We hire out welding equipment to fabrication shops and repair it in our own workshops.
We need a floor-standing tilting turntable (welding positioner) that brings work into the downhand position and turns it under the torch.

1. Quantity 200 a year. Price aim: 4,500 euros each, ex works.
2. Load 500 kg, its centre up to 200 mm above the table's face and 150 mm off its axis, at any tilt.
3. Tilt from level to at least 105 degrees in under 45 s, stopping by itself at both ends.
4. Endless turning both ways, adjustable from 0.15 to 0.8 rpm under full load.
5. Our fixtures are up to 700 mm across. They have three or six evenly spaced M12 bolts with DIN 508 T-nuts for 14 mm slots, on circles of 220 to 500 mm.
6. Table face no higher than 850 mm when level. With the table upright, work 1,000 mm across must turn clear of floor and machine.
7. Floor space 1,100 x 1,200 mm, parked level. Mass under 500 kg, for our cranes; hooks are up to 28 mm thick.
8. It must not tip when it stands unbolted with full load. It must also take M12 floor bolts.
9. Welding return for 400 A, with an M10 connection, that does not rely on the bearings.
10. Supply 400 V three-phase, 50 Hz, through a 16 A IEC 60309 inlet.
11. The load stays put when power fails. One stop in the operator's hand, one on the machine. Tilt moves only while its control is held. Fingers must not reach the table's drive while it turns.
12. Indoor use among spatter and grinding dust.
13. Our fitters must find bearings, motors and gearboxes in any catalogue, and take the table off without damaging anything.
14. The maker is a general machine builder: cutting, folding, welding, machining and painting in house, with foundries, forges, gear cutters, heat treaters, moulders and electrical wholesalers within reach.

The designer's answer:

## What 500 kg does to the two axes

The payload weighs 500 x 9.81 = 4,905 N. I put the tilt axis 648 mm above the floor and the table's face 117 mm above that axis. The load centre is then up to hypot(117 + 200, 150) = 351 mm from the axis.

- **Tilt:** 4,905 x 0.351 = 1,720 Nm. The table plate sits above the axis and the cradle's drives partly balance it. I design for 1,800 Nm.
- **Rotation, table upright:** 4,905 x 0.15 = 736 Nm.
- **Tipping:** the load never reaches further forward than 351 mm. The front pads end at 400 mm, so the machine stands even without counting its own weight.

## Main choices

| Question | Chosen | Alternative | Why it loses |
|---|---|---|---|
| Carrying the cradle | a pivot in each of two walls | one-sided arm | 4,905 N x (328 + 150) mm = 2.3 kNm of overturning in one bearing |
| Tilting | toothed sector and pinion | worm box on the pivot | needs 1,800 Nm at its output; the sector cuts that to 1,800 x 18/140 = 231 Nm |
| | | screw jack on a 200 mm arm | over 120 degrees the effective arm halves at the ends: 18 kN |
| Table bearing | two tapered roller bearings | toothed slewing ring | sizes differ from maker to maker; fitters want standard bearings |
| Structure | welded plate and tube | castings | patterns to pay for at 200 a year; the price aim decides |
| Tilt control | contactors, one speed | second inverter | only turning needs an adjustable speed; price again |

## Walls that let the table past

The walls stand 610 mm apart on two 120 x 50 x 4 tube legs. Below the pivot their front edge leans 23 degrees, so the rim can tilt to 120 degrees, more than the 105 asked. At the mechanical stop, 0.7 degrees further, the rim is still 4 mm from the frame.

With the table upright and the load 150 mm to one side, one leg takes up to 4,905 x 480/660 = 3.6 kN of the payload. From pad to wall is 414 mm: 3.6 kN x 414 mm / 36,000 mm3 = 41 MPa.

## Tilting and staying tilted

A 0.37 kW motor gives 2.5 Nm. A double worm reducer, 7.5 x 40 = 300:1 at an estimated 48%, makes that 360 Nm at the pinion. The 18-tooth pinion on the 140-tooth sector makes it 2,800 Nm before mesh losses. I rate it at 2,400 Nm against 1,800. A 0.25 kW motor would give 1,900 Nm, which is too close.

Speed is 1,400 / 300 x 18/140 = 0.6 rpm, or 3.6 degrees a second.

The motor has a 4 Nm spring brake. Full load puts at most 1,800 / 2,333 = 0.8 Nm on it, even with no help from worm friction.

Stalled, the motor could put about 6,200 Nm on the axis. Keys 70 mm long and hardened stop blocks are sized for that. The front block lands on the pinion, the rear one on a bar welded to the far wall.

The pivot pins are 42CrMo4. The far one carries up to about 9 kN from weight and tooth force: 9,000 x 26 / 1,534 = 150 MPa where it leaves its boss. Each pin slides 3 mm either way in its boss before its set screw is tightened, because two weldments never match in width.

## Turning at welding speed

A 0.25 kW motor drives a 7.5:1 worm box, a link shaft with an Oldham coupling, a 40:1 box and an 18-to-84 gear pair: 1,400:1, so 1 rpm at most. An inverter slows it.

The load needs 736 x 18/84 = 158 Nm at the second box, which is rated 230 Nm. The motor's rated torque would give 245 Nm there. The inverter's limit of 135% keeps a jam to 330 Nm, which the box bears briefly.

The spindle runs in bearings 32016 and 32014. With the table upright, the payload puts at most 4,905 x 412/119 = 17 kN on the upper one, counted between the bearings' middles.

The table is 800 mm across and 30 mm thick, with six T-slots at 60 degrees. T-nuts hold on circles from about 200 to 550 mm.

## Getting 400 A out of a turning table

A spring presses a 22 mm copper post against the table's bare underside near the rim. Over its chamfered face that is 400 / 327 mm2 = 1.2 A/mm2. A 70 mm2 braid joins it to a brass M10 stud. Post and stud sit on a phenolic board, insulated from the cradle. The table is therefore oiled, not painted.

## Pieces and processes

| Pieces | Material | Process | What it asks of the shape |
|---|---|---|---|
| Walls, cradle plates, top panel, eyes | S235 | laser cut; seats bored | flat outlines, threads in the plate |
| Back panel, cabinet | DC01 | laser or punch; cabinet folded | simple bends |
| Legs, cross members; drive and switch pads, level stop, cabinet and earth arms | S235 | sawn | straight lengths |
| Table | S235 | flame cut, milled | all features from two faces |
| Sector, table gear | C45 | cut, hobbed, teeth hardened | through bores to locate on |
| Pinions, pins, tilt shaft | 42CrMo4 | turned, hobbed or milled, ground | stepped diameters |
| Spindle; its housing | C45; S235 | turned, ground | seats ground in one holding |
| Earth post; board | copper; phenolic | turned; sawn | plain round and flat |

Both bearing seats in the far wall are bored in one set-up, as they hold the gears' 395 mm centre distance.

## Bought parts and cables

Motors (frame 71), worm boxes, flange bearings, tapered bearings, coupling and switchgear are catalogue items. No cable crosses the endless axis. Of the machine's own cables only the rotation motor's runs from frame to cradle, in a loop between a clamp on the frame and one on the cradle. The welder's return cable also swings with the cradle and needs slack.

## Building it and taking it apart

1. Weld and paint frame and cradle.
2. Set the tilt drive on its pads, bolt on its wall bearing, then shim its feet and screw them down.
3. Fit sector, spindle housing, rotation drive and earth brush to the cradle.
4. Hoist the cradle into mesh, push in the pins, bolt on their bearings, then fit the limit switches and cams.
5. Lower the table with its spindle; set the preload with one nut from below.
6. Bolt on and wire the cabinet, set the switch levers and close the back.

To remove the table, take off the bottom cover, nut, washer and lower inner ring, and lift by two M12 holes in the face. The upper bearing's inner ring comes out with it.

## Check against the brief

1. Price: not costed. Plate instead of castings, one inverter and catalogue drives serve it.
2. Load: met by calculation on both drives. The cradle plates around the pivot bosses, bent by the pins, are to be proof-loaded.
3. Tilt: met, 120 degrees in 33 s, with a switch at each end.
4. Turning: top speed met, 1 rpm. Motor heating at 0.15 rpm (7.5 Hz) is to be tested.
5. Fixtures: met.
6. Heights: met. Face at 765 mm; upright, work 1,000 mm across stays 148 mm above the floor and over 100 mm above the legs.
7. Space and mass: space met, mass to be weighed. About 1,000 x 1,082 mm with the pendant's plug and cable, so a larger cabinet may stand out 1,200 - 1,082 = 118 mm further at most; 450 kg estimated, without the covers, the table's brake and such a cabinet. The eyes' 32 mm holes take the hooks. Lifting needs a spreader, because slings drawn to one hook would press on the table's rim.
8. Tipping: met; pads have 14 mm holes.
9. Welding return: path met, heating to be tested. The spindle is not insulated, so a welder earthed elsewhere could still send current through the bearings.
10. Supply: met.
11. Safety: both stops and the held tilt control are met. Fingers are kept from the table's gears, but the link shaft and its coupling, though smooth, can be touched from under the cradle: missed there. A fixed cover must enclose both and clear the frame through the whole tilt. The tilt has its brake; the table is held by its worm alone, so creep under vibration is to be tested. Its motor needs a spring brake like the tilt's, as the load puts up to 736 / 1,400 = 0.5 Nm on it; with a brake as long as the tilt's, the motor would strike the top panel at full tilt, so the notch there must grow, and would pass the back panel by only 10 mm, so its length must be checked.
12. Dust: missed at the cabinet, otherwise to be tested. The sector's teeth lie open, hardened and greased, and the cabinet is fan-vented through louvres. Both are cheap and need cleaning. The fan would draw metal dust onto 400 V parts, so the cabinet must be closed, without fan or louvres; its heat has to be worked out and may call for a larger one. A hood must keep fingers out of the sector's mesh with its pinion. An opening for the 50 mm wide stop block would let a hand in, so the front block must land on a bar outside the hood instead of on the pinion, which may cost some of the 15 degrees of tilt to spare.
13. Repair: met for bearings, motors and taking off the table. The gearboxes are catalogue types, but the tilt reducer's feet may differ between makers, so a spare must be checked against its pads. An adapter plate drilled for the spare must go between them, and the pads be lowered to suit.

## Bare drives, a dusty cabinet and an unbraked table

The model that follows does not yet have the changes named under 11, 12 and 13. All of them hold up its release: hands, load and mains depend on those under 11 and 12, and pads welded at their present height would leave no room for the adapter plate under 13.

design.py (build123d, millimetres) builds the pieces and their assembly, and ends with product, the parts list, where each made piece names the folder of its shop programs. Its other words: bodies: what moves as one, the first standing still; joins: how the copies of a body hold; joints: a tree, each at 0 in the pose drawn; stops: copies that meet at the end of a range; couples: gears, screws, belts and cables; followers: pushed along until they touch; springs: their two ends; cables: drawn only; order: each copy with the way it comes from, and how far; show: about six seconds of the product at work; carries: the load of its use; yearly: how many are made in a year; spec: the ratings, loads, sizes and flows of such a product; drives: what moves each axis; tools: tool points with their payload. Part 1 of 4:

FILE: design.py
"""Tilting welding positioner, 500 kg: welded frame, tilting cradle, slotted table, side cabinet and pendant.

x runs along the legs to the rear, y across to the sector side, z up; the origin is on the floor under both axes.
"""

from functools import cache
from math import acos, atan2, cos, degrees, dist, hypot, pi, radians, sin, sqrt, tan

from build123d import *


CUT = Mode.SUBTRACT
X, Y, Z = (1, 0, 0), (0, 1, 0), (0, 0, 1)
NX, NY, NZ = (-1, 0, 0), (0, -1, 0), (0, 0, -1)


def polar(r, angle, centre=(0, 0)):
    return centre[0] + r * cos(radians(angle)), centre[1] + r * sin(radians(angle))


def bolt_circle(d, count, first=0, centre=(0, 0)):
    return [polar(d / 2, first + 360 * k / count, centre) for k in range(count)]


def corners(x, y, centre=(0, 0)):
    return [(centre[0] + i * x, centre[1] + j * y) for i, j in ((-1, -1), (1, -1), (1, 1), (-1, 1))]


# ---------------------------------------------------------------- standard sizes
PITCH = {3: 0.5, 4: 0.7, 5: 0.8, 6: 1.0, 8: 1.25, 10: 1.5, 12: 1.75}
CLEAR = {3: 3.4, 4: 4.5, 5: 5.5, 6: 6.6, 8: 9, 10: 11, 12: 13.5}
HEX = {4: (7, 2.8, 3.2), 6: (10, 4, 5.2), 8: (13, 5.3, 6.8), 10: (16, 6.4, 8.4)}  # across flats, head, nut
CAP = {4: (7, 3), 5: (8.5, 4), 6: (10, 5), 8: (13, 6), 10: (16, 8), 12: (18, 10)}  # head, key
PAN = {3: (5.6, 2.4), 4: (8, 3.1), 5: (9.5, 3.7)}  # head, height
KEYS = {14: (5, 5, 3), 19: (6, 6, 3.5), 25: (8, 7, 4), 35: (10, 8, 5)}  # DIN 6885 by shaft: width, height, depth in the shaft
KEYS[65] = (10, 0, 3.5)  # slot for the inner tab of a lock washer MB13
LEAD = 0.8  # lead-in chamfer of seats and shaft ends
SLIP = 0.02  # taken off a shaft that slides into an H7 bore
PILOT = 0.04  # taken off a spigot
CONE_FIT, ROLLER_FIT = 0.03, 0.012  # interference of the tapered bearings' rings and of the cylindrical roller bearing's
DOWEL, DOWEL_SEAT = 10, 9.98  # a dowel slides in the first size and is pressed into the second

# ---------------------------------------------------------------- axes
PIVOT_Z = 648
TILT_RANGE = 120
TABLE_TOP = 765

# ---------------------------------------------------------------- frame
INSIDE = 305  # middle of the machine to each wall
PAD_L, PAD_W, PAD_T, ANCHOR_D, ANCHOR_X = 130, 80, 9.53, 14, 45
FRONT_PAD_X = -335
REAR_PAD_X = 465
TUBE_W, TUBE_H, TUBE_WALL, TUBE_R = 50, 120, 4, 6
LEG_Y, LEG_Z, DECK = INSIDE + TUBE_W / 2, PAD_T + TUBE_H / 2, PAD_T + TUBE_H
OUTSIDE = INSIDE + TUBE_W
TOE_X, TOE_H, NOSE_ANGLE = -351, 46, 52
NOSE_X = TOE_X + (TUBE_H - TOE_H) * tan(radians(NOSE_ANGLE))
CAP_T, CAP_R, CAP_W, CAP_INSET = 3.04, 3.5, 48, 3
NOSE_FLATS = ((TUBE_H - TOE_H) / cos(radians(NOSE_ANGLE)) - CAP_INSET, 42.5)
WALL_T, WALL_FRONT, WALL_REAR = 12.7, 79, 480
WALL_OUT = INSIDE + WALL_T
EAR_R, SLOPE, SLOPE_OFFSET = 63, 23, 41  # the front edge leans by SLOPE and passes the pivot at SLOPE_OFFSET
SLOPE_FOOT = polar(SLOPE_OFFSET, 180 + SLOPE)
EAR_RUN, KNEE_RUN = sqrt(EAR_R**2 - SLOPE_OFFSET**2), (WALL_FRONT - SLOPE_FOOT[0]) / sin(radians(SLOPE))
EAR_END, KNEE = polar(EAR_RUN, SLOPE - 90, SLOPE_FOOT), polar(KNEE_RUN, SLOPE - 90, SLOPE_FOOT)
WALL_TOP = PIVOT_Z + EAR_R
STRIP_T, STRIP_R, TOP_STRIP_X = 6.35, 8, 40
BACK = WALL_REAR + STRIP_T
KNEE_SETBACK = (STRIP_R + STRIP_T) * tan(radians(SLOPE / 2))
STRIP_FLATS = (PIVOT_Z + KNEE[1] - DECK - KNEE_SETBACK, KNEE_RUN - EAR_RUN - KNEE_SETBACK - 2)
CROSS_X = (85, BACK - TUBE_W / 2)
FLOOR_T, FLOOR_Z, FLOOR_L = 3.04, 20, CROSS_X[1] - CROSS_X[0] - TUBE_W
PANEL_T, PANEL_X = 4.76, 325
SECTOR_NOTCH = (102, 92, 8)  # width, depth, corner radius: 25 for a finger all round the rear stop block (ISO 13854)
MOTOR_NOTCH = (110, 72, 30)  # width, depth, corner radius: room for the rotation motor at full tilt
BACK_T, BACK_SCREW_Y, BACK_SCREW_Z = 2.66, 337, (170, 345, 520)
EYE_T, EYE_D = 12.7, 32
LEG_EYE_BASE, LEG_EYE_OUT, LEG_EYE_R, LEG_EYE_AT, LEG_EYE_LEAN = 104, 25, 28, (-212, 72), 50
REAR_EYE_H, REAR_EYE_FOOT, REAR_EYE_OUT, REAR_EYE_R = 94, 46, 58, 31
PLATFORM_X, PLATFORM_T = 95, 15.88
DRIVE_PAD_L, DRIVE_PAD_W, BLOCK_T = 128, 46, 25.4
DRIVE_PAD_TOP = DECK + PLATFORM_T + BLOCK_T
# The bearing in the wall is the tilt shaft's datum: the reducer settles on its wide foot holes, and slotted shims fill what is left under it.
SHIM_T, FOOT_HOLE = 1.52, 12
ARM_W, ARM_L, ARM_X = 30, 255, (155, 465)
ARM_HOLES = (95, 215)  # from the leg
LEVEL_STOP_W, LEVEL_STOP_H, LEVEL_STOP_L, LEVEL_STOP_AT = 30, 50, 91, (377, 611)  # met 0.7 degrees past level
GROMMET_HOLE = 16
NEAR_SWITCH_HOLE = (148, 0)  # holes in the walls are measured from the pivot
FAR_SWITCH_HOLE = (100, -190)
GLAND_X, GLAND_Z, BOND_X, BOND_AT = (300, 335, 370, 405), 159, 270, (330, 215)
WALL_TIES = [(-1, 400, 330, Z), (-1, 400, 520, Z), (1, 380, 170, X), (1, 100, 280, Z)]  # side, x, z, way of the cable
CLIP_OUT, CLIP_FOOT, CLIP_T, CLIP_W = 8, 14, 2, 12  # P-clip: cable's axis over its seat and beside its screw
FRAME_CLIP_AT = (372, 24)  # its screw in the platform

# ---------------------------------------------------------------- flange bearing unit UCFC206
UNIT_D, UNIT_PCD, UNIT_SPIGOT, UNIT_LUG, JOURNAL = 125, 100, 80, 9.5, 30
UNIT_RING = (-5.9, 32.2)  # ends of the inner ring, from the wall
RING_D, RING_SCREW_Z, RING_SCREWS = 41, 27.2, (30, 150)  # the ring locks on its shaft with two set screws

# ---------------------------------------------------------------- cradle
CRADLE_X, CRADLE_NEAR, CRADLE_FAR, CRADLE_LOW, CRADLE_TOP = 220, -250, 231, 578, 700
CRADLE_T, END_T, BED_T = 12.7, 9.53, 15.88
BED_LOW = CRADLE_TOP - BED_T
BED_Y = (CRADLE_NEAR + CRADLE_T, CRADLE_FAR - CRADLE_T)
BOSS_D, BOSS_L, BOSS_END, PIN_D, GRUB_FROM_END, GRUB_L = 70, 84, 302, 25, 30, 25  # the bores are drilled and reamed in line after welding
# Each pin's collar bears on its flange bearing, and the pin slides in its boss until its set screw is tightened,
# so that the widths of the two weldments may stray by PIN_FLOAT a side.
PIN_SEAT, PIN_COLLAR, PIN_FLAT, PIN_FLOAT = 80, 38, (20, 1.5), 3  # flat: length, depth
CAM_Z, CAM_T = 36, 6.35  # from the wall
PIN_START = BOSS_END + PIN_FLOAT - PIN_SEAT
PIN_SHOULDER, PIN_L = WALL_OUT + UNIT_RING[0] - PIN_START, WALL_OUT + CAM_Z - PIN_START

# ---------------------------------------------------------------- tilt gearing
TILT_MODULE, SECTOR_TEETH, SECTOR_T = 5, 140, 19.05
PINION_TEETH, BACKLASH = 18, 0.05  # both pinions; backlash in modules, on each wheel
SECTOR_R = TILT_MODULE * (SECTOR_TEETH + 2) / 2
SECTOR_Y = CRADLE_FAR + SECTOR_T / 2
SECTOR_EDGE = ((-7, 236), (52, 205))  # height and half length of its tips' edge and of its hub
SECTOR_SCREWS = [(s * x, z) for s in (-1, 1) for x, z in ((180, 18), (180, -50), (70, -50))]
SECTOR_DOWELS = [(-130, -16), (130, -16)]  # these alone locate the sector
# The front block lands flat on a pinion tooth 0.7 degrees past full tilt, with the table's rim still 4 clear of the frame.
# A stalled motor presses there with 22 kN: 530 MPa in the toughened block, and 28 kN in the outer screw, M10 of class 12.9.
STOP_X, STOP_W, STOP_T, STOP_SCREWS = (240, 390), 50, 19.05, (290, 330)
SECTOR_BORE = 82  # clears the far boss and its weld
MESH_ANGLE = -51  # from the pivot to the pinion
MESH = polar(TILT_MODULE * (SECTOR_TEETH + PINION_TEETH) / 2, MESH_ANGLE)
TILT_X, TILT_Y, TILT_Z = MESH[0], 100, PIVOT_Z + MESH[1]  # output of the tilt reducer
TILT_BORE, TILT_HUB, TILT_CENTRES, TILT_REACH = 35, 58, 80, 150  # reach: to its first stage
FOOT_X, FOOT_Y, FOOT_T = 90, 49, 18
TILT_PINION_Y, TILT_PINION_W, TILT_PINION_L, PINION_HUB, TILT_COLLAR = 215, 50, 80, 60, 42  # teeth, and length over the hub
TILT_SHAFT_Y = (TILT_Y - TILT_HUB + 0.5, 352)
TILT_KEY = 70  # 250 MPa on the flank when the motor stalls
TILT_KEYS = ((TILT_Y, TILT_KEY), (TILT_PINION_Y + TILT_PINION_L / 2, TILT_KEY))  # middle, length
SPACER_L = WALL_OUT + UNIT_RING[0] - TILT_PINION_Y - TILT_PINION_L
END_WASHER_D, END_WASHER_T = 45, 4.76

# ---------------------------------------------------------------- motors (IEC 71 B5) and worm boxes
MOTOR_FLANGE, MOTOR_PCD, MOTOR_SPIGOT, MOTOR_SHAFT, FLANGE_T, MOTOR_L = 160, 130, 110, 14, 10, 212
MOTOR_GLAND = (58, 62, -110)
BRAKE_L = 55  # the tilt motor is longer by its brake
MOTOR_RPM, FIRST_RATIO, SECOND_RATIO = 1400, 7.5, 40
BOX_BORE = 25
# centres, half length, worm side, half width, face, hub, bolt circle, spigot, input end
SMALL_BOX = dict(centres=50, half=60, worm_side=83, width=36, face=43.5, hub=46, pcd=85, spigot=70, inlet=98)
LARGE_BOX = dict(centres=63, half=72, worm_side=102, width=44, face=51.5, hub=56, pcd=95, spigot=80, inlet=92)
MOTOR_AT, LINK_Z = (-175, -186), 595
LINK_X = MOTOR_AT[0] + SMALL_BOX["centres"]

# ---------------------------------------------------------------- rotation gearing, all under the table
TURN_MODULE, GEAR_TEETH, GEAR_T, GEAR_PCD, GEAR_RECESS = 3, 84, 27, 200, (222, 11)
TURN_CENTRES = TURN_MODULE * (GEAR_TEETH + PINION_TEETH) / 2
PINION_X = LINK_X + LARGE_BOX["centres"]
PINION_AT = (PINION_X, sqrt(TURN_CENTRES**2 - PINION_X**2))
PINION_Z, TOOTH_LEAD = (706, 734), 1.5  # the ends of the teeth that slide into mesh are chamfered
PINION_SHAFT_Z = LINK_Z - LARGE_BOX["hub"] + 0.5
ROLLER_OD, ROLLER_RACE, ROLLER_W = 62, 37.5, 16  # bearing NU206, 36 kN static: it floats, and the worm wheel alone locates the shaft
ROLLER_TOP = CRADLE_TOP - 6
ROLLER_GROOVE, ROLLER_CLIP_T = (65, 2.15), 2  # for the circlip DIN 472 - 62 over its outer ring: diameter, width
SLEEVE_D, SLEEVE_SPIGOT, SLEEVE_Z = 116, 76, LINK_Z + LARGE_BOX["face"]
LINK_D, LINK_END_D, WORM_STUB = 30, 19, 40
COUPLING_D, COUPLING_HUB, COUPLING_DISC = 50, 30, 16  # takes up the bracket's bend error between the two boxes; smooth, with sunk screws
COUPLING_L = 2 * COUPLING_HUB + COUPLING_DISC
LINK_Y = (MOTOR_AT[1] - 39, MOTOR_AT[1] + SMALL_BOX["hub"], PINION_AT[1] - LARGE_BOX["inlet"] - WORM_STUB - COUPLING_DISC - COUPLING_HUB)
BOX_KEY, LINK_KEY = 50, 22
BRACKET_W, BRACKET_T, BRACKET_R, BRACKET_LEG, BRACKET_HOLES = 110, 6.35, 8, 52, (35, 37)
BRACKET_Y, BRACKET_HOLE = MOTOR_AT[1] + SMALL_BOX["face"], SMALL_BOX["spigot"] + 1.2
BRACKET_FLATS = (BED_LOW - LINK_Z + BRACKET_W / 2 - BRACKET_R - BRACKET_T, BRACKET_LEG - BRACKET_R - BRACKET_T)
BRACKET_SCREWS = [(LINK_X + s * BRACKET_HOLES[0], BRACKET_Y + BRACKET_HOLES[1]) for s in (-1, 1)]
CABLE_ARM_X, CABLE_ARM_Z, CABLE_ARM_FLATS, CABLE_ARM_T, CABLE_ARM_R = -104, (374, 638), (30, 55), 3.04, 3.5  # carries the motor cable's clip
CABLE_ARM_CLIP = 51  # from the bracket
FENCE_X, FENCE_Y, FENCE_H, FENCE_T, GREASE_HOLE = 145, (-145, 200), 30, 1.9, 8  # guard round the table's gears, 5 under the table
FENCE_FLATS = (2 * FENCE_X - 3 * FENCE_T, FENCE_Y[1] - FENCE_Y[0] - 3 * FENCE_T)

# ---------------------------------------------------------------- table
TABLE_D, TABLE_T, CENTRE_HOLE = 800, 30, 44
TABLE_LOW = TABLE_TOP - TABLE_T
SLOTS, FIRST_SLOT, SLOT_R, ENTRY_D = 6, 30, (92, 310), 40
THROAT, UNDERCUT, SLOT_LIP, SLOT_DEPTH = 14, 23, 10, 19  # throat and undercut of DIN 650 - 14, for M12 nuts DIN 508
RINGS, RING_DEPTH = range(80, 361, 40), 1
LIFT_HOLES = bolt_circle(626, 2)

# ---------------------------------------------------------------- spindle and its housing
SPIGOT_D, SPIGOT_H, SPINDLE_FLANGE, SPINDLE_FLANGE_T, SPINDLE_PCD = 100, 5, 160, 14, 132
SPINDLE_SCREWS, GEAR_SCREWS = bolt_circle(SPINDLE_PCD, 6), bolt_circle(GEAR_PCD, 6)
SPINDLE_DOWEL, GEAR_DOWEL = polar(SPINDLE_PCD / 2, 30), polar(GEAR_PCD / 2, 15)
DOWEL_CLEAR = 10.2  # spigot and flange centre spindle and gear; their dowels line up the screw holes and back up the screws' grip
UPPER, LOWER = (80, 125, 29, 22), (70, 110, 25, 19)  # 32016 and 32014: bore, outside, width, cup
UPPER_Z, LOWER_Z = 657, 565  # the housing's shoulders
SHOULDER_D, SEAL_T = 96, 0.5  # a sheet steel sealing ring lies between the spindle's shoulder and the upper cone, and lifts out with them
NUT_THREAD, NUT_PITCH, NUT_D, NUT_W, NUT_SLOT = 65, 2, 85, 12, (7, 3)  # KM13; slot: width, depth
TAB_WASHER_D, TAB_WASHER_T, INNER_TAB = 92, 1.5, (8, 2.5)  # MB13; tab: width, depth
NUT_Z = LOWER_Z - LOWER[2]
SPINDLE_END, THREAD_END, RELIEF_D, RELIEF_W = NUT_Z - NUT_W - 5, NUT_Z + 1, NUT_THREAD - 3, 4.15
TAB_SLOT = (SPINDLE_END + 6, 30)  # middle, length: it runs out at the spindle's end
HOUSING_D, HOUSING_SPIGOT, HOUSING_FLANGE, HOUSING_FLANGE_T = 130, 140, 184, 14
HOUSING_LOW = NUT_Z + 2  # nut and washer stand clear below it, for a hook spanner
UPPER_BORE, LOWER_BORE, LOWER_LAND = 114, 101, 10  # abutments of 32016 (112 to 117) and 32014 (98 to 103): room for the cages and for a drift
NIPPLE_Z = 600
HOUSING_SCREWS, COVER_SCREWS = bolt_circle(164, 6, 22), bolt_circle(120, 4, 45)
COVER_H, COVER_BORE, COVER_T = 26, 104, 4

# ---------------------------------------------------------------- welding return
EARTH_Y, EARTH_Z, EARTH_ARM_W, EARTH_ARM_L, EARTH_SCREWS = -210, 641, 50, 38, (-13, 13)
BOARD_W, BOARD_T, BOARD_Z, STUD_Z = 56, 12, (528, 668), 550
BOARD_X = -CRADLE_X - EARTH_ARM_L - BOARD_T
ANGLE_W, ANGLE_T, ANGLE_R, ANGLE_Z, ANGLE_OUT = 52, 3.04, 3.5, (624, 666), 46
ANGLE_FLATS = (ANGLE_Z[1] - ANGLE_Z[0] - ANGLE_R - ANGLE_T, ANGLE_OUT - ANGLE_R - ANGLE_T)
BUSH_D, BUSH_FLANGE, BUSH_T = 12, 20, 3
WASHER_T = 1.6
# The back nut alone holds the stud in the board. The lead's lug, with the welder's lug laid on it, is pressed between that nut
# and the outer one through a conical spring washer, so that no laminate lies in the contact.
STUD_WASHER_T, FRONT_WASHER_T, BACK_NUT_T, LUG_T, SPRING_WASHER_T = 2.5, 2, 5, 4, 2.5
LUG_Z, LUG_OFFSET, LUG_L = BOARD_T + FRONT_WASHER_T + BACK_NUT_T, 22, 25
RETURN_LEAD_D, RETURN_BEND = 14, 29  # 70 mm2 round braid of 0.1 mm strands in a sleeve; it bends at two diameters
POST_OUT, POST_D, POST_HEAD, STEM_D, POST_LOW, POST_SOCKET = 26, 22, 30, 16, 651, (11.5, 20)
POST_X = BOARD_X - POST_OUT
POST_GROOVE, POST_CLIP_T = (15.2, 1.3, 654.5), 1  # for a circlip DIN 471 - 16: diameter, width, height
HOLDER_D, HOLDER_BORE, HOLDER_L = 26, 22.2, 56
SPRING_D, SPRING_WIRE, SPRING_COILS, SPRING_FREE = 21.5, 2.5, 6, 55  # 133 N, and 70 N on a worn post
SPRING_L = TABLE_LOW - POST_HEAD - ANGLE_Z[1]

# ---------------------------------------------------------------- limit switches, measured outward from the pivot
SWITCH_ANGLE, SWITCH_X, SWITCH_Y, SWITCH_H = -35, (72, 112), (-20, 24), 40
FAR_SWITCH_ANGLE = TILT_RANGE - 180 - SWITCH_ANGLE  # so that both cams lie alike on their pins
SWITCH_SCREWS, SWITCH_THREAD, SWITCH_GLAND = [(80, -12), (104, 16)], 12, (92, 42, 42)
# At level and at full tilt the cam has turned its lever by LEVER_TRIP, the middle of the switch's band. The lever is then clamped
# on its knurled spindle so that the contact opens just there; the brake stops the cradle within 0.2 degrees.
LEVER_AT, LEVER_L, LEVER_REST, ROLLER_R = (84, -29), 33, 167, 9
LEVER_TRIP, LEVER_SWING = 17.5, 30
ROLLER_AT = polar(LEVER_L, LEVER_REST + LEVER_TRIP, LEVER_AT)
CAM_R, DOG_AT, DOG_R = 36, 50, 8
DOG_ANGLE = degrees(atan2(ROLLER_AT[1], ROLLER_AT[0]) + acos((hypot(*ROLLER_AT) ** 2 + DOG_AT**2 - (ROLLER_R + DOG_R) ** 2) / (2 * DOG_AT * hypot(*ROLLER_AT))))
CAM_PIN, CAM_PIN_L, CAM_PCD, CAM_PIN_DEPTH, CAM_PIN_HOLE = 4, 12, 19, 7, 4.1  # two spring pins key each cam to its trunnion
CAM_CLOCK = 90 + SWITCH_ANGLE + DOG_ANGLE  # from the trunnion's flat
DISC_R, DISC_SINK = 50, 13.5
DISC_FLAG = [(-40, -20), (-46, -40), (-36, -55), (-14, -55), (4, -64), (14, -60), (18, -40)]

# ---------------------------------------------------------------- cabinet, measured from the lower front corner of its back
CAB_AT, CAB_W, CAB_H, CAB_D = (113, -410, 124), 400, 490, 215
SHEET, SHEET_R, LIP = 1.52, 1.52, 22
DOOR_D, DOOR_GAP = 17, 3
DOOR_FACE = CAB_D + DOOR_GAP + DOOR_D
LOUVRE, LOUVRE_DEPTH, LOUVRE_H = (68, 14, 5), 120, (370, 395, 420, 445)  # length, width, height
INLET_AT, INLET_HOLE, INLET_SCREWS = (167, 50), 44, (23.5, 28)  # depth, height; IEC 60309, 16 A
FAN_W, FAN_T, FAN_SCREWS = 92, 25, corners(41.25, 41.25, (LOUVRE_DEPTH, sum(LOUVRE_H) / 4))
SOCKET_AT, SOCKET_HOLE = (110, 35), 24
BUTTON_HOLE = 22.5
STOP_AT, LAMP_AT, OFF_AT, ON_AT, ISOLATOR_AT = (150, 357), (146, 434), (192, 367), (188, 444), (272, 402)
LATCH_AT, LATCH_CUTOUT, LATCH_AXIS = (56, 237), (24, 116), 42
HINGE_H, HINGE_OUT, HINGE_BACK, HINGE_D, HINGE_L, DOOR_SWING = (80, 410), 6, 2.5, 10, 25, 212
GASKET_W, GASKET_T, GASKET_IN = 6, 4.5, 9  # squeezed by a third, to the door's gap
TIE_OUT = 11.5
DOOR_TIES, END_TIES = [(345, 330, 0), (308, 456, 90), (280, 300, 90)], [(167, 105, 0), (145, 105, 0), (150, 472, 90)]
EARTH_STUD_AT, DOOR_STUD_AT = (90, 110), (340, 110)
PLATE_X, PLATE_H, PLATE_T, STANDOFF_L = (25, 375), (56, 464), 2.28, 12
PLATE_SCREWS = corners(163, 192, (CAB_W / 2, sum(PLATE_H) / 2))
ROWS, DUCTS = (396, 231, 91), (306, 156)
RAIL_X, RAIL_L, RAIL_H, RAIL_SCREW = 245, 220, 7.5, 100  # top-hat rail EN 60715, 35 x 7.5
DUCT_X, DUCT_L, DUCT_W, DUCT_H, DUCT_PITCH, DUCT_SCREW = 205, 324, 40, 60, 15, 140
INVERTER_X, INVERTER_SCREWS = 85, [(-26, 58), (26, -58)]
TRANSFORMER_X, TRANSFORMER_SCREWS = 85, corners(28, 33)
BREAKER_X, CONTROL_BREAKER_X, LOW_BREAKER_X, SUPPLY_X, PROTECTOR_X, PHASE_RELAY_X = 165, 212, 241, 269, 311, 343
CONTACTOR_X, RELAY_X, TERMINALS_X = (175, 225, 275), (310, 340), 245
TERMINAL_WAYS, TERMINAL_PITCH = 30, 6.2
PLATE_NUTS = (
    [(RAIL_X + s * RAIL_SCREW, h) for h in ROWS for s in (-1, 1)]
    + [(DUCT_X + s * DUCT_SCREW, h) for h in DUCTS for s in (-1, 1)]
    + [(INVERTER_X + x, ROWS[0] + y) for x, y in INVERTER_SCREWS]
    + [(TRANSFORMER_X + x, ROWS[1] + y) for x, y in TRANSFORMER_SCREWS]
)

# ---------------------------------------------------------------- pendant, measured from the middle of its underside
PENDANT_AT, PENDANT_TURN = (438, -497), 7
PENDANT_L, PENDANT_W, PENDANT_H, PENDANT_T, PENDANT_LIP = 132, 92, 52, 1.52, 14
LID_SCREWS = corners(58, 36)
DISPLAY_AT, DISPLAY_CUTOUT = (-31, 0), (27, 60)
TOGGLES_AT, KNOB_AT, PENDANT_STOP_AT = [(10, 22), (37, 22)], (8, -17), (37, -20)
TOGGLE_HOLE, KNOB_HOLE, PENDANT_STOP_HOLE, PENDANT_GLAND_HOLE, PENDANT_GLAND_Z = 6.4, 9.4, 16.2, 12.2, 22
GUARD_D, GUARD_R, GUARD_L, GUARD_OUT, GUARD_H, GUARD_Z = 6, 9, 96, 21, 38, 42


# ================================================================ features and sketches
def block(x0, x1, y0, y1, z0, z1, r=0, along=Axis.Z, mode=Mode.ADD):
    """A box between these faces; r rounds its edges along one axis."""
    solid = Solid.make_box(x1 - x0, y1 - y0, z1 - z0, Plane(origin=(x0, y0, z0)))
    add(solid.fillet(r, solid.edges().filter_by(along)) if r else solid, mode=mode)


def barrel(d, a, b, places=((0, 0),), axis="z", mode=Mode.ADD, to_d=None):
    """Cylinders (cones, with to_d) from a to b along an axis; places are the other two coordinates."""
    way = Vector({"x": X, "y": Y, "z": Z}[axis]) * (1 if b > a else -1)
    starts = [Plane({"x": (a, u, v), "y": (u, a, v), "z": (u, v, a)}[axis], z_dir=way) for u, v in places]
    add([Solid.make_cone(d / 2, to_d / 2, abs(b - a), p) if to_d else Solid.make_cylinder(d / 2, abs(b - a), p) for p in starts], mode=mode)


def bore(d, a, b, places=((0, 0),), axis="z"):
    barrel(d, a, b, places, axis, CUT)


def tap_depths(d, thread):
    """Depth of a blind hole for this much thread, and of its drill's point."""
    return thread + 2 * PITCH[d], (d - PITCH[d]) * 0.3


def blind_tap(d, face, thread, places=((0, 0),), axis="z"):
    """Tapped holes from a face; the sign of thread is the way in."""
    way, (depth, point) = thread / abs(thread), tap_depths(d, abs(thread))
    bore(d, face, face + thread, places, axis)
    bore(d - PITCH[d], face, face + way * depth, places, axis)
    barrel(d - PITCH[d], face + way * depth, face + way * (depth + point), places, axis, CUT, 0.01)


def holes(d, places):
    with Locations(*places):
        Circle(d / 2, mode=CUT)


def outline(points, plane=Plane.XY):
    with BuildSketch(plane) as sketch:
        with BuildLine():
            Polyline(*points, close=True)
        make_face()
    return sketch.sketch


def half_section(points):
    """A turned piece's section, from (radius, z)."""
    return outline(points, Plane.XZ)


def steps(*lengths, inside=False):
    """The (radius, z) of steps (diameter, from, to); each step's ends that stand proud get a lead-in."""
    points, way = [], -1 if inside else 1
    for k, (d, a, b) in enumerate(lengths):
        proud = [not 0 <= j < len(lengths) or way * (d - lengths[j][0]) > 2 * LEAD for j in (k - 1, k + 1)]
        points += [(d / 2 - way * LEAD, a), (d / 2, a + LEAD)] if proud[0] else [(d / 2, a)]
        points += [(d / 2, b - LEAD), (d / 2 - way * LEAD, b)] if proud[1] else [(d / 2, b)]
    return points


def shaft_section(outer):
    return half_section([(0, outer[0][1]), *outer, (0, outer[-1][1])])


def ring_section(outer, inner):
    return half_section([*outer, *inner[::-1]])


def groove_section(d, width, z):
    return half_section([(d / 2, z), (d, z), (d, z + width), (d / 2, z + width)])


def tube_section(w, h, wall, r):
    with BuildSketch(Plane.YZ) as sketch:
        RectangleRounded(w, h, r)
        RectangleRounded(w - 2 * wall, h - 2 * wall, r - wall, mode=CUT)
    return sketch.sketch


def bent_section(flats, angle, t, r):
    """A strip that lies along x on z = 0 and then folds up."""
    centre = (flats[0], r + t)
    outer, inner = polar(r + t, angle - 90, centre), polar(r, angle - 90, centre)
    with BuildSketch(Plane.XZ) as sketch:
        with BuildLine():
            Polyline((flats[0], t), (0, t), (0, 0), (flats[0], 0))
            CenterArc(centre, r + t, -90, angle)
            Polyline(outer, polar(flats[1], angle, outer), polar(flats[1], angle, inner), inner)
            CenterArc(centre, r, -90, angle)
        make_face()
    return sketch.sketch


def channel_section(w, h, t, plane, lip=0):
    """A sheet folded to a U, w wide and h high, with return lips if lip is given."""
    top = h if lip else h + 4 * t
    with BuildSketch(plane) as sketch:
        with Locations((0, top / 2)):
            RectangleRounded(w, top, 2 * t)
            RectangleRounded(w - 2 * t, top - 2 * t, t, mode=CUT)
        with Locations((0, h - 2 * t if lip else h)):
            Rectangle(w - 2 * lip, 5 * t, align=(Align.CENTER, Align.MIN), mode=CUT)
    return sketch.sketch


def gear_outline(module, teeth):
    """Involute teeth of 20 degrees, one of them on +x."""
    pitch, involute = module * teeth / 2, lambda a: tan(a) - a
    base, root, tip = pitch * cos(radians(20)), pitch - 1.25 * module, pitch + module
    foot = max(base, root + 0.3 * module)
    half = lambda r: degrees((pi / 2 - BACKLASH) * module / (2 * pitch) + involute(radians(20)) - involute(acos(base / r)))
    radii = [foot + (tip - foot) * f for f in (0, 0.1, 0.35, 0.7, 1)] if root < base else [foot, (foot + tip) / 2, tip]
    fillet = [(root + rise * (foot - root), half(foot) + degrees(out * module / root)) for rise, out in ((0, 0.39), (0.25, 0.13))]
    flank, edges = fillet + [(r, half(r)) for r in radii], []
    for k in range(teeth):
        middle, following = 360 * k / teeth, 360 * (k + 1) / teeth
        run = [polar(r, middle - a) for r, a in flank] + [polar(tip, middle)] + [polar(r, middle + a) for r, a in flank[::-1]]
        edges += [Edge.make_three_point_arc(*run[i : i + 3]) for i in range(0, len(run) - 1, 2)]
        edges.append(Edge.make_line(run[-1], polar(root, following - flank[0][1])))
    return Face(Wire(edges))


def key_seat(shaft, middle, length):
    """The pocket of a parallel key on the +x side of a shaft along z."""
    width, _, depth = KEYS[shaft]
    with BuildSketch(Plane.YZ.offset(shaft / 2 - depth)) as sketch:
        with Locations((0, middle)):
            SlotOverall(length, width, rotation=90)
    return sketch.sketch


def keyway_top(shaft):
    return shaft / 2 + KEYS[shaft][1] - KEYS[shaft][2] + 0.3


def keyed_bore(shaft, a, b, axis="z"):
    """A hub's bore with its keyway toward +x."""
    half = KEYS[shaft][0] / 2
    bore(shaft, a, b, axis=axis)
    block(0, keyway_top(shaft), *((-half, half, a, b) if axis == "z" else (a, b, -half, half)), mode=CUT)


def hexagon(flats, a, b, mode=Mode.ADD):
    extrude(outline(bolt_circle(flats / cos(radians(30)), 6), Plane.XY.offset(a)), b - a, dir=Z, mode=mode)


# ================================================================ frame
def make_foot_pad():
    with BuildPart() as pad:
        with BuildSketch():
            RectangleRounded(PAD_L, PAD_W, 2)
            holes(ANCHOR_D, [(-ANCHOR_X, 0)])
        extrude(amount=PAD_T)
    return pad.part


def make_leg():
    with BuildPart() as leg:
        extrude(Pos(TOE_X, 0, 0) * tube_section(TUBE_W, TUBE_H, TUBE_WALL, TUBE_R), BACK - TOE_X)
        nose = [(TOE_X, TOE_H - TUBE_H / 2), (NOSE_X, TUBE_H / 2), (TOE_X, TUBE_H / 2)]
        extrude(outline(nose, Plane.XZ), TUBE_W, both=True, mode=CUT)
    return leg.part


def make_nose_cap():
    with BuildPart() as cap:
        extrude(bent_section(NOSE_FLATS, NOSE_ANGLE, CAP_T, CAP_R), CAP_W / 2, both=True)
    return cap.part


def make_leg_cap():
    with BuildPart() as cap:
        with BuildSketch():
            RectangleRounded(TUBE_W - TUBE_WALL, TUBE_H - TUBE_WALL, TUBE_R - TUBE_WALL / 2)
            holes(4, [(0, 0)])  # vent
        extrude(amount=CAP_T)
    return cap.part


def make_cross_member():
    with BuildPart() as member:
        extrude(tube_section(TUBE_W, TUBE_H, TUBE_WALL, TUBE_R), INSIDE, both=True)
    return member.part


def make_floor_plate():
    with BuildPart() as plate:
        with BuildSketch():
            RectangleRounded(FLOOR_L, 2 * INSIDE, 5)
        extrude(amount=FLOOR_T)
    return plate.part


PLATFORM_TAP = (FRAME_CLIP_AT[0] - PLATFORM_X, FRAME_CLIP_AT[1])


def make_platform():
    with BuildPart() as platform:
        with BuildSketch():
            Rectangle(WALL_REAR - PLATFORM_X, INSIDE, align=Align.MIN)
            holes(6, [PLATFORM_TAP])
        extrude(amount=PLATFORM_T)
    return platform.part


def make_drive_pad():
    with BuildPart() as pad:
        with BuildSketch():
            Rectangle(DRIVE_PAD_W, DRIVE_PAD_L)
            holes(10, [(0, -FOOT_Y), (0, FOOT_Y)])
        extrude(amount=BLOCK_T)
    return pad.part


def make_drive_shim():
    with BuildPart() as shim:
        with BuildSketch():
            RectangleRounded(DRIVE_PAD_W, DRIVE_PAD_L, 3)
            with Locations((DRIVE_PAD_W / 2, -FOOT_Y), (DRIVE_PAD_W / 2, FOOT_Y)):
                SlotCenterToCenter(DRIVE_PAD_W, FOOT_HOLE, mode=CUT)
        extrude(amount=SHIM_T)
    return shim.part


def wall_outline():
    """A side wall about its pivot."""
    with BuildSketch() as wall:
        with BuildLine():
            Polyline(EAR_END, KNEE, (WALL_FRONT, DECK - PIVOT_Z), (WALL_REAR, DECK - PIVOT_Z), (WALL_REAR, EAR_R), (0, EAR_R))
            ThreePointArc((0, EAR_R), (-EAR_R, 0), EAR_END)
        make_face()
    return wall.sketch


def unit_screws(centre=(0, 0)):
    return bolt_circle(UNIT_PCD, 4, 45, centre)


BOND_HOLE = (BOND_AT[0], BOND_AT[1] - PIVOT_Z)  # the frame's earth screw


def make_near_wall():
    with BuildPart() as wall:
        with BuildSketch():
            add(wall_outline())
            holes(UNIT_SPIGOT, [(0, 0)])
            holes(6, [BOND_HOLE])
            holes(10, unit_screws())
            holes(GROMMET_HOLE, [NEAR_SWITCH_HOLE, *((x, GLAND_Z - PIVOT_Z) for x in GLAND_X)])
        extrude(amount=WALL_T)
    return wall.part


def make_far_wall():
    with BuildPart() as wall:
        with BuildSketch():
            add(wall_outline())
            holes(UNIT_SPIGOT, [(0, 0), MESH])
            holes(10, unit_screws() + unit_screws(MESH))
            holes(GROMMET_HOLE, [FAR_SWITCH_HOLE])
        extrude(amount=WALL_T)
    return wall.part


def make_front_strip():
    with BuildPart() as strip:
        extrude(bent_section(STRIP_FLATS, SLOPE, STRIP_T, STRIP_R), TUBE_W / 2, both=True)
    return strip.part


def make_top_strip():
    with BuildPart() as strip:
        with BuildSketch():
            Rectangle(BACK - TOP_STRIP_X, TUBE_W, align=(Align.MIN, Align.CENTER))
        extrude(amount=STRIP_T)
    return strip.part


REAR_STRIP_TAPS = [(BACK_SCREW_Y - LEG_Y, z - DECK) for z in BACK_SCREW_Z]


def make_rear_strip():
    with BuildPart() as strip:
        with BuildSketch():
            Rectangle(TUBE_W, WALL_TOP - DECK, align=(Align.CENTER, Align.MIN))
            holes(6, REAR_STRIP_TAPS)
        extrude(amount=STRIP_T)
    return strip.part


def make_top_panel():
    with BuildPart() as panel:
        with BuildSketch():
            Rectangle(BACK + BACK_T - PANEL_X, 2 * OUTSIDE, align=(Align.MIN, Align.CENTER))
            for y, width, depth, r in ((SECTOR_Y, *SECTOR_NOTCH), (MOTOR_AT[1], *MOTOR_NOTCH)):
                with Locations((0, y)):
                    RectangleRounded(2 * depth, width, r, mode=CUT)
        extrude(amount=PANEL_T)
    return panel.part


def make_back_panel():
    with BuildPart() as panel:
        with BuildSketch():
            with Locations((0, (DECK + WALL_TOP + STRIP_T) / 2)):
                RectangleRounded(2 * OUTSIDE, WALL_TOP + STRIP_T - DECK - 4, 3)
            holes(CLEAR[6] + 1.4, [(s * BACK_SCREW_Y, z) for s in (-1, 1) for z in BACK_SCREW_Z])
        extrude(amount=BACK_T)
    return panel.part


def touching(point, centre, r, side):
    """Where a line from the point touches the circle."""
    toward = degrees(atan2(point[1] - centre[1], point[0] - centre[0]))
    return polar(r, toward + side * degrees(acos(r / dist(point, centre))), centre)


def make_leg_eye():
    centre, foot = (0, LEG_EYE_OUT), (LEG_EYE_BASE / 2, 0)
    x, y = touching(foot, centre, LEG_EYE_R, 1)
    with BuildPart() as eye:
        with BuildSketch():
            with BuildLine():
                Polyline((-x, y), (-foot[0], 0), foot, (x, y))
                ThreePointArc((x, y), polar(LEG_EYE_R, 90, centre), (-x, y))
            make_face()
            holes(EYE_D, [centre])
        extrude(amount=EYE_T)
    return eye.part


def make_rear_eye():
    centre, foot = (REAR_EYE_OUT, -REAR_EYE_R), (REAR_EYE_FOOT, -REAR_EYE_H)
    flank = touching(foot, centre, REAR_EYE_R, 1)
    with BuildPart() as eye:
        with BuildSketch():
            with BuildLine():
                Polyline((REAR_EYE_OUT, 0), (0, 0), (0, -REAR_EYE_H), foot, flank)
                ThreePointArc(flank, polar(REAR_EYE_R, 0, centre), (REAR_EYE_OUT, 0))
            make_face()
            holes(EYE_D, [centre])
        extrude(amount=EYE_T)
    return eye.part


def make_cabinet_arm():
    with BuildPart() as arm:
        block(0, ARM_L, -ARM_W / 2, ARM_W / 2, -ARM_W / 2, ARM_W / 2)
        bore(8, -ARM_W, ARM_W, [(x, 0) for x in ARM_HOLES])
    return arm.part


def make_level_stop():
    with BuildPart() as stop:
        block(0, LEVEL_STOP_L, -LEVEL_STOP_W / 2, LEVEL_STOP_W / 2, -LEVEL_STOP_H / 2, LEVEL_STOP_H / 2)
    return stop.part


def make_switch_pad():
    with BuildPart() as pad:
        block(*SWITCH_X, *SWITCH_Y, 0, BLOCK_T)
        blind_tap(4, BLOCK_T, -SWITCH_THREAD, SWITCH_SCREWS)
    return pad.part


# ================================================================ cradle
SLEEVE_SCREWS = bolt_circle(LARGE_BOX["pcd"], 4, 45, PINION_AT)


def make_cradle_bed():
    with BuildPart() as bed:
        with BuildSketch():
            with Locations((0, sum(BED_Y) / 2)):
                Rectangle(2 * CRADLE_X, BED_Y[1] - BED_Y[0])
            holes(HOUSING_SPIGOT, [(0, 0)])
            holes(SLEEVE_SPIGOT, [PINION_AT])
            holes(CLEAR[10], HOUSING_SCREWS)
            holes(CLEAR[8], SLEEVE_SCREWS)
            holes(8, BRACKET_SCREWS)
        extrude(amount=BED_T)
    return bed.part


def cradle_side_outline():
    with BuildSketch() as side:
        with Locations((0, CRADLE_LOW - PIVOT_Z)):
            Rectangle(2 * CRADLE_X, CRADLE_TOP - CRADLE_LOW, align=(Align.CENTER, Align.MIN))
        holes(BOSS_D + 0.4, [(0, 0)])
    return side.sketch


def make_cradle_near_side():
    with BuildPart() as side:
        extrude(cradle_side_outline(), CRADLE_T)
    return side.part


def make_cradle_far_side():
    with BuildPart() as side:
        extrude(cradle_side_outline(), CRADLE_T)
        bore(10, 0, CRADLE_T, SECTOR_SCREWS)
        bore(DOWEL_SEAT, 0, CRADLE_T, SECTOR_DOWELS)
    return side.part


def make_cradle_end():
    with BuildPart() as end:
        with BuildSketch():
            Rectangle(BED_Y[1] - BED_Y[0], BED_LOW - CRADLE_LOW, align=Align.MIN)
        extrude(amount=END_T)
    return end.part


GREASE_AT = (FENCE_X - FENCE_T - PINION_X, 0)


def make_gear_guard():
    with BuildPart() as guard:
        extrude(bent_section(FENCE_FLATS, 90, FENCE_T, FENCE_T), FENCE_H / 2, both=True)
        bore(GREASE_HOLE, 0, FENCE_T, [GREASE_AT])
    return guard.part


def make_pivot_boss():
    with BuildPart() as boss:
        barrel(BOSS_D, 0, BOSS_L)
        bore(PIN_D, 0, BOSS_L)
        barrel(PIN_D + 2 * LEAD, BOSS_L, BOSS_L - LEAD, mode=CUT, to_d=PIN_D)
        bore(10, 0, BOSS_D, [(0, BOSS_L - GRUB_FROM_END)], "x")
    return boss.part


PIN_OUTER = steps((PIN_D - SLIP, 0, PIN_SEAT), (PIN_COLLAR, PIN_SEAT, PIN_SHOULDER), (JOURNAL - SLIP, PIN_SHOULDER, PIN_L))
PIN_FLAT_Z, PIN_THREAD = PIN_SEAT - PIN_FLOAT - GRUB_FROM_END, 16
TRUNNION_HOLES, CAM_HOLES = bolt_circle(CAM_PCD, 2, CAM_CLOCK), bolt_circle(CAM_PCD, 2)


def make_trunnion_pin():
    with BuildPart() as pin:
        revolve(shaft_section(PIN_OUTER), Axis.Z)
        block(PIN_D / 2 - PIN_FLAT[1], PIN_D, -PIN_D, PIN_D, PIN_FLAT_Z - PIN_FLAT[0] / 2, PIN_FLAT_Z + PIN_FLAT[0] / 2, mode=CUT)
        blind_tap(6, PIN_L, -PIN_THREAD)
        bore(CAM_PIN, PIN_L, PIN_L - CAM_PIN_DEPTH, TRUNNION_HOLES)
        barrel(CAM_PIN, PIN_L - CAM_PIN_DEPTH, PIN_L - CAM_PIN_DEPTH - 0.3 * CAM_PIN, TRUNNION_HOLES, mode=CUT, to_d=0.01)
    return pin.part


def make_limit_cam():
    flank = degrees(acos((CAM_R - DOG_R) / DOG_AT))
    nose = [polar(DOG_R, a, (DOG_AT, 0)) for a in (-flank, 0, flank)]
    heel = [polar(CAM_R, a) for a in (flank, 180, -flank)]
    with BuildPart() as cam:
        with BuildSketch():
            with BuildLine():
                ThreePointArc(*nose)
                Line(nose[2], heel[0])
                ThreePointArc(*heel)
                Line(heel[2], nose[0])
            make_face()
            holes(CLEAR[6], [(0, 0)])
            holes(CAM_PIN_HOLE, CAM_HOLES)
        extrude(amount=CAM_T)
    return cam.part


def make_cam_disc():
    with BuildPart() as disc:
        with BuildSketch():
            Circle(DISC_R)
            add(outline(DISC_FLAG))
        extrude(amount=CAM_T)
        with Locations((0, 0, CAM_T)):
            CounterSinkHole(CLEAR[6] / 2, DISC_SINK / 2, counter_sink_angle=90)
    return disc.part


# ================================================================ tilt gearing
def sector_limit():
    """All that lies under the sector's upper edge."""
    (tip_z, tip_x), (hub_z, hub_x) = SECTOR_EDGE
    right = [(hub_x, hub_z), (tip_x, tip_z), (2 * SECTOR_R, tip_z), (2 * SECTOR_R, -2 * SECTOR_R)]
    return outline([(-x, z) for x, z in right] + right[::-1])


STOP_TAPS, STOP_THREAD = [(s * x, SECTOR_T / 2) for s in (-1, 1) for x in STOP_SCREWS], 19


def make_sector():
    with BuildPart() as sector:
        with BuildSketch():
            add(gear_outline(TILT_MODULE, SECTOR_TEETH))
            add(sector_limit(), mode=Mode.INTERSECT)
            holes(SECTOR_BORE, [(0, 0)])
            holes(CLEAR[10], SECTOR_SCREWS)
            holes(DOWEL, SECTOR_DOWELS)
        extrude(amount=SECTOR_T, dir=Z)
        blind_tap(10, SECTOR_EDGE[0][0], -STOP_THREAD, STOP_TAPS, "y")
    return sector.part


STOP_HOLES = [(x - STOP_X[0], 0) for x in STOP_SCREWS]


def make_stop_block():
    with BuildPart() as stop:
        with BuildSketch():
            Rectangle(STOP_X[1] - STOP_X[0], STOP_W, align=(Align.MIN, Align.CENTER))
            holes(CLEAR[10], STOP_HOLES)
        extrude(amount=STOP_T)
    return stop.part


PINION_INNER, HUB_OUTER = steps((TILT_BORE, 0, TILT_PINION_L), inside=True), steps((PINION_HUB, 0, TILT_PINION_L))[2:]


def make_tilt_pinion():
    with BuildPart() as pinion:
        extrude(gear_outline(TILT_MODULE, PINION_TEETH), TILT_PINION_W, dir=Z)
        revolve(shaft_section([(PINION_HUB / 2, TILT_PINION_W), *HUB_OUTER]), Axis.Z)
        revolve(shaft_section(PINION_INNER), Axis.Z, mode=CUT)
        keyed_bore(TILT_BORE, 0, TILT_PINION_L)
    return pinion.part


TILT_SEAT_END = TILT_PINION_Y + TILT_PINION_L - 0.5
TILT_SHAFT_OUTER = steps(
    (TILT_BORE - SLIP, TILT_SHAFT_Y[0], TILT_Y + TILT_HUB),
    (TILT_COLLAR, TILT_Y + TILT_HUB, TILT_PINION_Y),
    (TILT_BORE - SLIP, TILT_PINION_Y, TILT_SEAT_END),
    (JOURNAL - SLIP, TILT_SEAT_END, TILT_SHAFT_Y[1]),
)
END_THREAD = 18


def make_tilt_shaft():
    with BuildPart() as shaft:
        revolve(shaft_section(TILT_SHAFT_OUTER), Axis.Z)
        for middle, length in TILT_KEYS:
            extrude(key_seat(TILT_BORE, middle, length), TILT_BORE, mode=CUT)
        blind_tap(8, TILT_SHAFT_Y[0], END_THREAD)
    return shaft.part


SPACER_OUTER, SPACER_INNER = steps((TILT_COLLAR, 0, SPACER_L)), steps((JOURNAL + 0.3, 0, SPACER_L), inside=True)


def make_pinion_spacer():
    with BuildPart() as spacer:
        revolve(ring_section(SPACER_OUTER, SPACER_INNER), Axis.Z)
    return spacer.part


def make_end_washer():
    with BuildPart() as washer:
        with BuildSketch():
            Circle(END_WASHER_D / 2)
            holes(CLEAR[8], [(0, 0)])
        extrude(amount=END_WASHER_T)
    return washer.part


# ================================================================ table, spindle and rotation gearing
TABLE_THREADS, DOWEL_DEPTH = {12: 19, 10: 17}, 12


def make_table():
    with BuildPart() as table:
        rings = [p for r in RINGS[::-1] for p in ((r + RING_DEPTH, TABLE_T), (r, TABLE_T - RING_DEPTH), (r - RING_DEPTH, TABLE_T))]
        rim = [(TABLE_D / 2, 0), (TABLE_D / 2, TABLE_T - RING_DEPTH), (TABLE_D / 2 - RING_DEPTH, TABLE_T)]
        centre = [(CENTRE_HOLE / 2 + RING_DEPTH, TABLE_T), (CENTRE_HOLE / 2, TABLE_T - RING_DEPTH), (CENTRE_HOLE / 2, SPIGOT_H + 0.5)]
        recess = [(SPIGOT_D / 2, SPIGOT_H + 0.5), (SPIGOT_D / 2, LEAD), (SPIGOT_D / 2 + LEAD, 0)]
        revolve(half_section(rim + rings + centre + recess), Axis.Z)
        for width, height in ((THROAT, SLOT_DEPTH), (UNDERCUT, SLOT_DEPTH - SLOT_LIP)):
            with BuildSketch(Plane.XY.offset(TABLE_T - SLOT_DEPTH)):
                with PolarLocations(sum(SLOT_R) / 2, SLOTS, FIRST_SLOT):
                    SlotCenterToCenter(SLOT_R[1] - SLOT_R[0], width)
            extrude(amount=height, mode=CUT)
        bore(ENTRY_D, TABLE_T - SLOT_DEPTH, TABLE_T, bolt_circle(2 * SLOT_R[1], SLOTS, FIRST_SLOT))
        blind_tap(12, TABLE_T, -TABLE_THREADS[12], LIFT_HOLES)
        blind_tap(12, 0, TABLE_THREADS[12], SPINDLE_SCREWS)
        blind_tap(10, 0, TABLE_THREADS[10], GEAR_SCREWS)
        bore(DOWEL_SEAT, 0, DOWEL_DEPTH, [SPINDLE_DOWEL, GEAR_DOWEL])
    return table.part


FLANGE_Z = TABLE_LOW - SPINDLE_FLANGE_T
SPINDLE_OUTER = steps(
    (NUT_THREAD, SPINDLE_END, THREAD_END + RELIEF_W),
    (LOWER[0] - SLIP, THREAD_END + RELIEF_W, LOWER_Z + 3),
    (LOWER[0] + 5, LOWER_Z + 3, UPPER_Z - 3),
    (UPPER[0] + CONE_FIT, UPPER_Z - 3, UPPER_Z + UPPER[2] + SEAL_T),
    (SHOULDER_D, UPPER_Z + UPPER[2] + SEAL_T, FLANGE_Z),
    (SPINDLE_FLANGE - PILOT, FLANGE_Z, TABLE_LOW),
    (SPIGOT_D - PILOT, TABLE_LOW, TABLE_LOW + SPIGOT_H),
)

def make_spindle():
    with BuildPart() as spindle:
        revolve(shaft_section(SPINDLE_OUTER), Axis.Z)
        revolve(groove_section(RELIEF_D, RELIEF_W, THREAD_END), Axis.Z, mode=CUT)
        extrude(key_seat(NUT_THREAD, *TAB_SLOT), NUT_THREAD, mode=CUT)
        bore(CLEAR[12], FLANGE_Z, TABLE_LOW, SPINDLE_SCREWS)
        bore(DOWEL_CLEAR, FLANGE_Z, TABLE_LOW, [SPINDLE_DOWEL])
    return spindle.part


HOUSING_FLANGE_Z, COVER_THREAD = BED_LOW - HOUSING_FLANGE_T, 12
HOUSING_OUTER = steps(
    (HOUSING_D, HOUSING_LOW, UPPER_Z - 7),
    (HOUSING_SPIGOT + 6, UPPER_Z - 7, HOUSING_FLANGE_Z),
    (HOUSING_FLANGE, HOUSING_FLANGE_Z, BED_LOW),
    (HOUSING_SPIGOT - PILOT, BED_LOW, CRADLE_TOP),
)
HOUSING_INNER = steps(
    (LOWER[1] - CONE_FIT, HOUSING_LOW, LOWER_Z),
    (LOWER_BORE, LOWER_Z, LOWER_Z + LOWER_LAND),
    (UPPER_BORE, LOWER_Z + LOWER_LAND, UPPER_Z),
    (UPPER[1] - CONE_FIT, UPPER_Z, CRADLE_TOP),
    inside=True,
)


def make_spindle_housing():
    with BuildPart() as housing:
        revolve(ring_section(HOUSING_OUTER, HOUSING_INNER), Axis.Z)
        bore(10, HOUSING_FLANGE_Z, BED_LOW, HOUSING_SCREWS)
        blind_tap(5, HOUSING_LOW, COVER_THREAD, COVER_SCREWS)
        bore(6, 0, HOUSING_D, [(0, NIPPLE_Z)], "x")
    return housing.part


COVER_OUTER, COVER_INNER = steps((HOUSING_D, 0, COVER_H)), steps((COVER_BORE, COVER_T, COVER_H), inside=True)[2:]


def make_spindle_cover():
    with BuildPart() as cover:
        revolve(shaft_section(COVER_OUTER), Axis.Z)
        revolve(shaft_section([(COVER_BORE / 2, COVER_T), *COVER_INNER]), Axis.Z, mode=CUT)
        bore(CLEAR[5], 0, COVER_H, COVER_SCREWS)
    return cover.part


def tooth_lead(teeth, z, way):
    """The section that chamfers the tips of a rotation gear at its face z; way points into the gear."""
    r = TURN_MODULE * (teeth + 2) / 2
    return half_section([(r - TOOTH_LEAD, z), (r + 1, z), (r + 1, z + way * (TOOTH_LEAD + 1))])


GEAR_INNER = steps((GEAR_RECESS[0], 0, GEAR_RECESS[1]), (SPINDLE_FLANGE, GEAR_RECESS[1], GEAR_T), inside=True)


def make_table_gear():
    with BuildPart() as gear:
        extrude(gear_outline(TURN_MODULE, GEAR_TEETH), GEAR_T, dir=Z)
        revolve(shaft_section(GEAR_INNER), Axis.Z, mode=CUT)
        revolve(tooth_lead(GEAR_TEETH, 0, 1), Axis.Z, mode=CUT)
        bore(CLEAR[10], 0, GEAR_T, GEAR_SCREWS)
        bore(DOWEL_CLEAR, 0, GEAR_T, [GEAR_DOWEL])
    return gear.part


PINION_SHAFT_OUTER = steps(
    (BOX_BORE - SLIP, PINION_SHAFT_Z, LINK_Z + LARGE_BOX["hub"]),
    (JOURNAL + ROLLER_FIT, LINK_Z + LARGE_BOX["hub"], ROLLER_TOP),
    (JOURNAL + 6, ROLLER_TOP, PINION_Z[0] + LEAD),
)[:-2] + [(JOURNAL / 2 + 3, PINION_Z[0])]


def make_pinion_shaft():
    with BuildPart() as shaft:
        revolve(shaft_section(PINION_SHAFT_OUTER), Axis.Z)
        extrude(Pos(0, 0, PINION_Z[0]) * gear_outline(TURN_MODULE, PINION_TEETH), PINION_Z[1] - PINION_Z[0], dir=Z)
        revolve(tooth_lead(PINION_TEETH, PINION_Z[1], -1), Axis.Z, mode=CUT)
        extrude(key_seat(BOX_BORE, LINK_Z, BOX_KEY), BOX_BORE, mode=CUT)
        blind_tap(8, PINION_SHAFT_Z, END_THREAD)
    return shaft.part


SLEEVE_OUTER = steps((SLEEVE_D, SLEEVE_Z, BED_LOW), (SLEEVE_SPIGOT - PILOT, BED_LOW, CRADLE_TOP))
SLEEVE_INNER = steps((LARGE_BOX["spigot"] + PILOT, SLEEVE_Z, SLEEVE_Z + 6), (ROLLER_OD - 8, SLEEVE_Z + 6, ROLLER_TOP - ROLLER_W),
    (ROLLER_OD - ROLLER_FIT, ROLLER_TOP - ROLLER_W, CRADLE_TOP), inside=True)


def make_reducer_sleeve():
    with BuildPart() as sleeve:
        revolve(ring_section(SLEEVE_OUTER, SLEEVE_INNER), Axis.Z)
        bore(ROLLER_GROOVE[0], ROLLER_TOP, ROLLER_TOP + ROLLER_GROOVE[1])
        bore(CLEAR[8], SLEEVE_Z, BED_LOW, bolt_circle(LARGE_BOX["pcd"], 4, 45))
    return sleeve.part


LINK_OUTER = steps((BOX_BORE - SLIP, *LINK_Y[:2]), (LINK_D, *LINK_Y[1:]), (LINK_END_D - SLIP, LINK_Y[2], LINK_Y[2] + COUPLING_HUB))
LINK_KEYS = ((BOX_BORE, MOTOR_AT[1], BOX_KEY), (LINK_END_D, LINK_Y[2] + COUPLING_HUB / 2, LINK_KEY))


def make_link_shaft():
    with BuildPart() as shaft:
        revolve(shaft_section(LINK_OUTER), Axis.Z)
        for d, middle, length in LINK_KEYS:
            extrude(key_seat(d, middle, length), d, mode=CUT)
    return shaft.part


BRACKET_CENTRE = (BRACKET_W / 2, 0)
BRACKET_BOX_SCREWS = bolt_circle(SMALL_BOX["pcd"], 4, 45, BRACKET_CENTRE)
BRACKET_FOOT = [(s * BRACKET_HOLES[0], BRACKET_HOLES[1]) for s in (-1, 1)]


def make_drive_bracket():
    with BuildPart() as bracket:
        extrude(bent_section(BRACKET_FLATS, 90, BRACKET_T, BRACKET_R), BRACKET_W / 2, both=True)
        bore(BRACKET_HOLE, 0, BRACKET_T, [BRACKET_CENTRE])
        bore(CLEAR[8], 0, BRACKET_T, BRACKET_BOX_SCREWS)
        bore(CLEAR[8], BRACKET_FLATS[0], BRACKET_FLATS[0] + BRACKET_R + BRACKET_T, BRACKET_FOOT, "x")
    return bracket.part


CABLE_ARM_L, CABLE_ARM_MID = CABLE_ARM_Z[1] - CABLE_ARM_Z[0], sum(CABLE_ARM_Z) / 2
CABLE_ARM_FACE = CABLE_ARM_FLATS[0] + CABLE_ARM_R  # inside of its flange
CABLE_ARM_HOLES = [(x, y) for x, y in bolt_circle(SMALL_BOX["pcd"], 4, 45, (LINK_X - CABLE_ARM_X, CABLE_ARM_MID - LINK_Z)) if x > 0]
CABLE_ARM_BOLT = (CABLE_ARM_MID - (LINK_Z - SMALL_BOX["inlet"] + MOTOR_GLAND[2] + CLIP_FOOT), CABLE_ARM_CLIP)


def make_cable_arm():
    with BuildPart() as arm:
        extrude(bent_section(CABLE_ARM_FLATS, 90, CABLE_ARM_T, CABLE_ARM_R), CABLE_ARM_L / 2, both=True)
        bore(CLEAR[8], 0, CABLE_ARM_T, CABLE_ARM_HOLES)
        bore(CLEAR[6], CABLE_ARM_FACE, CABLE_ARM_FACE + CABLE_ARM_T, [CABLE_ARM_BOLT], "x")
    return arm.part
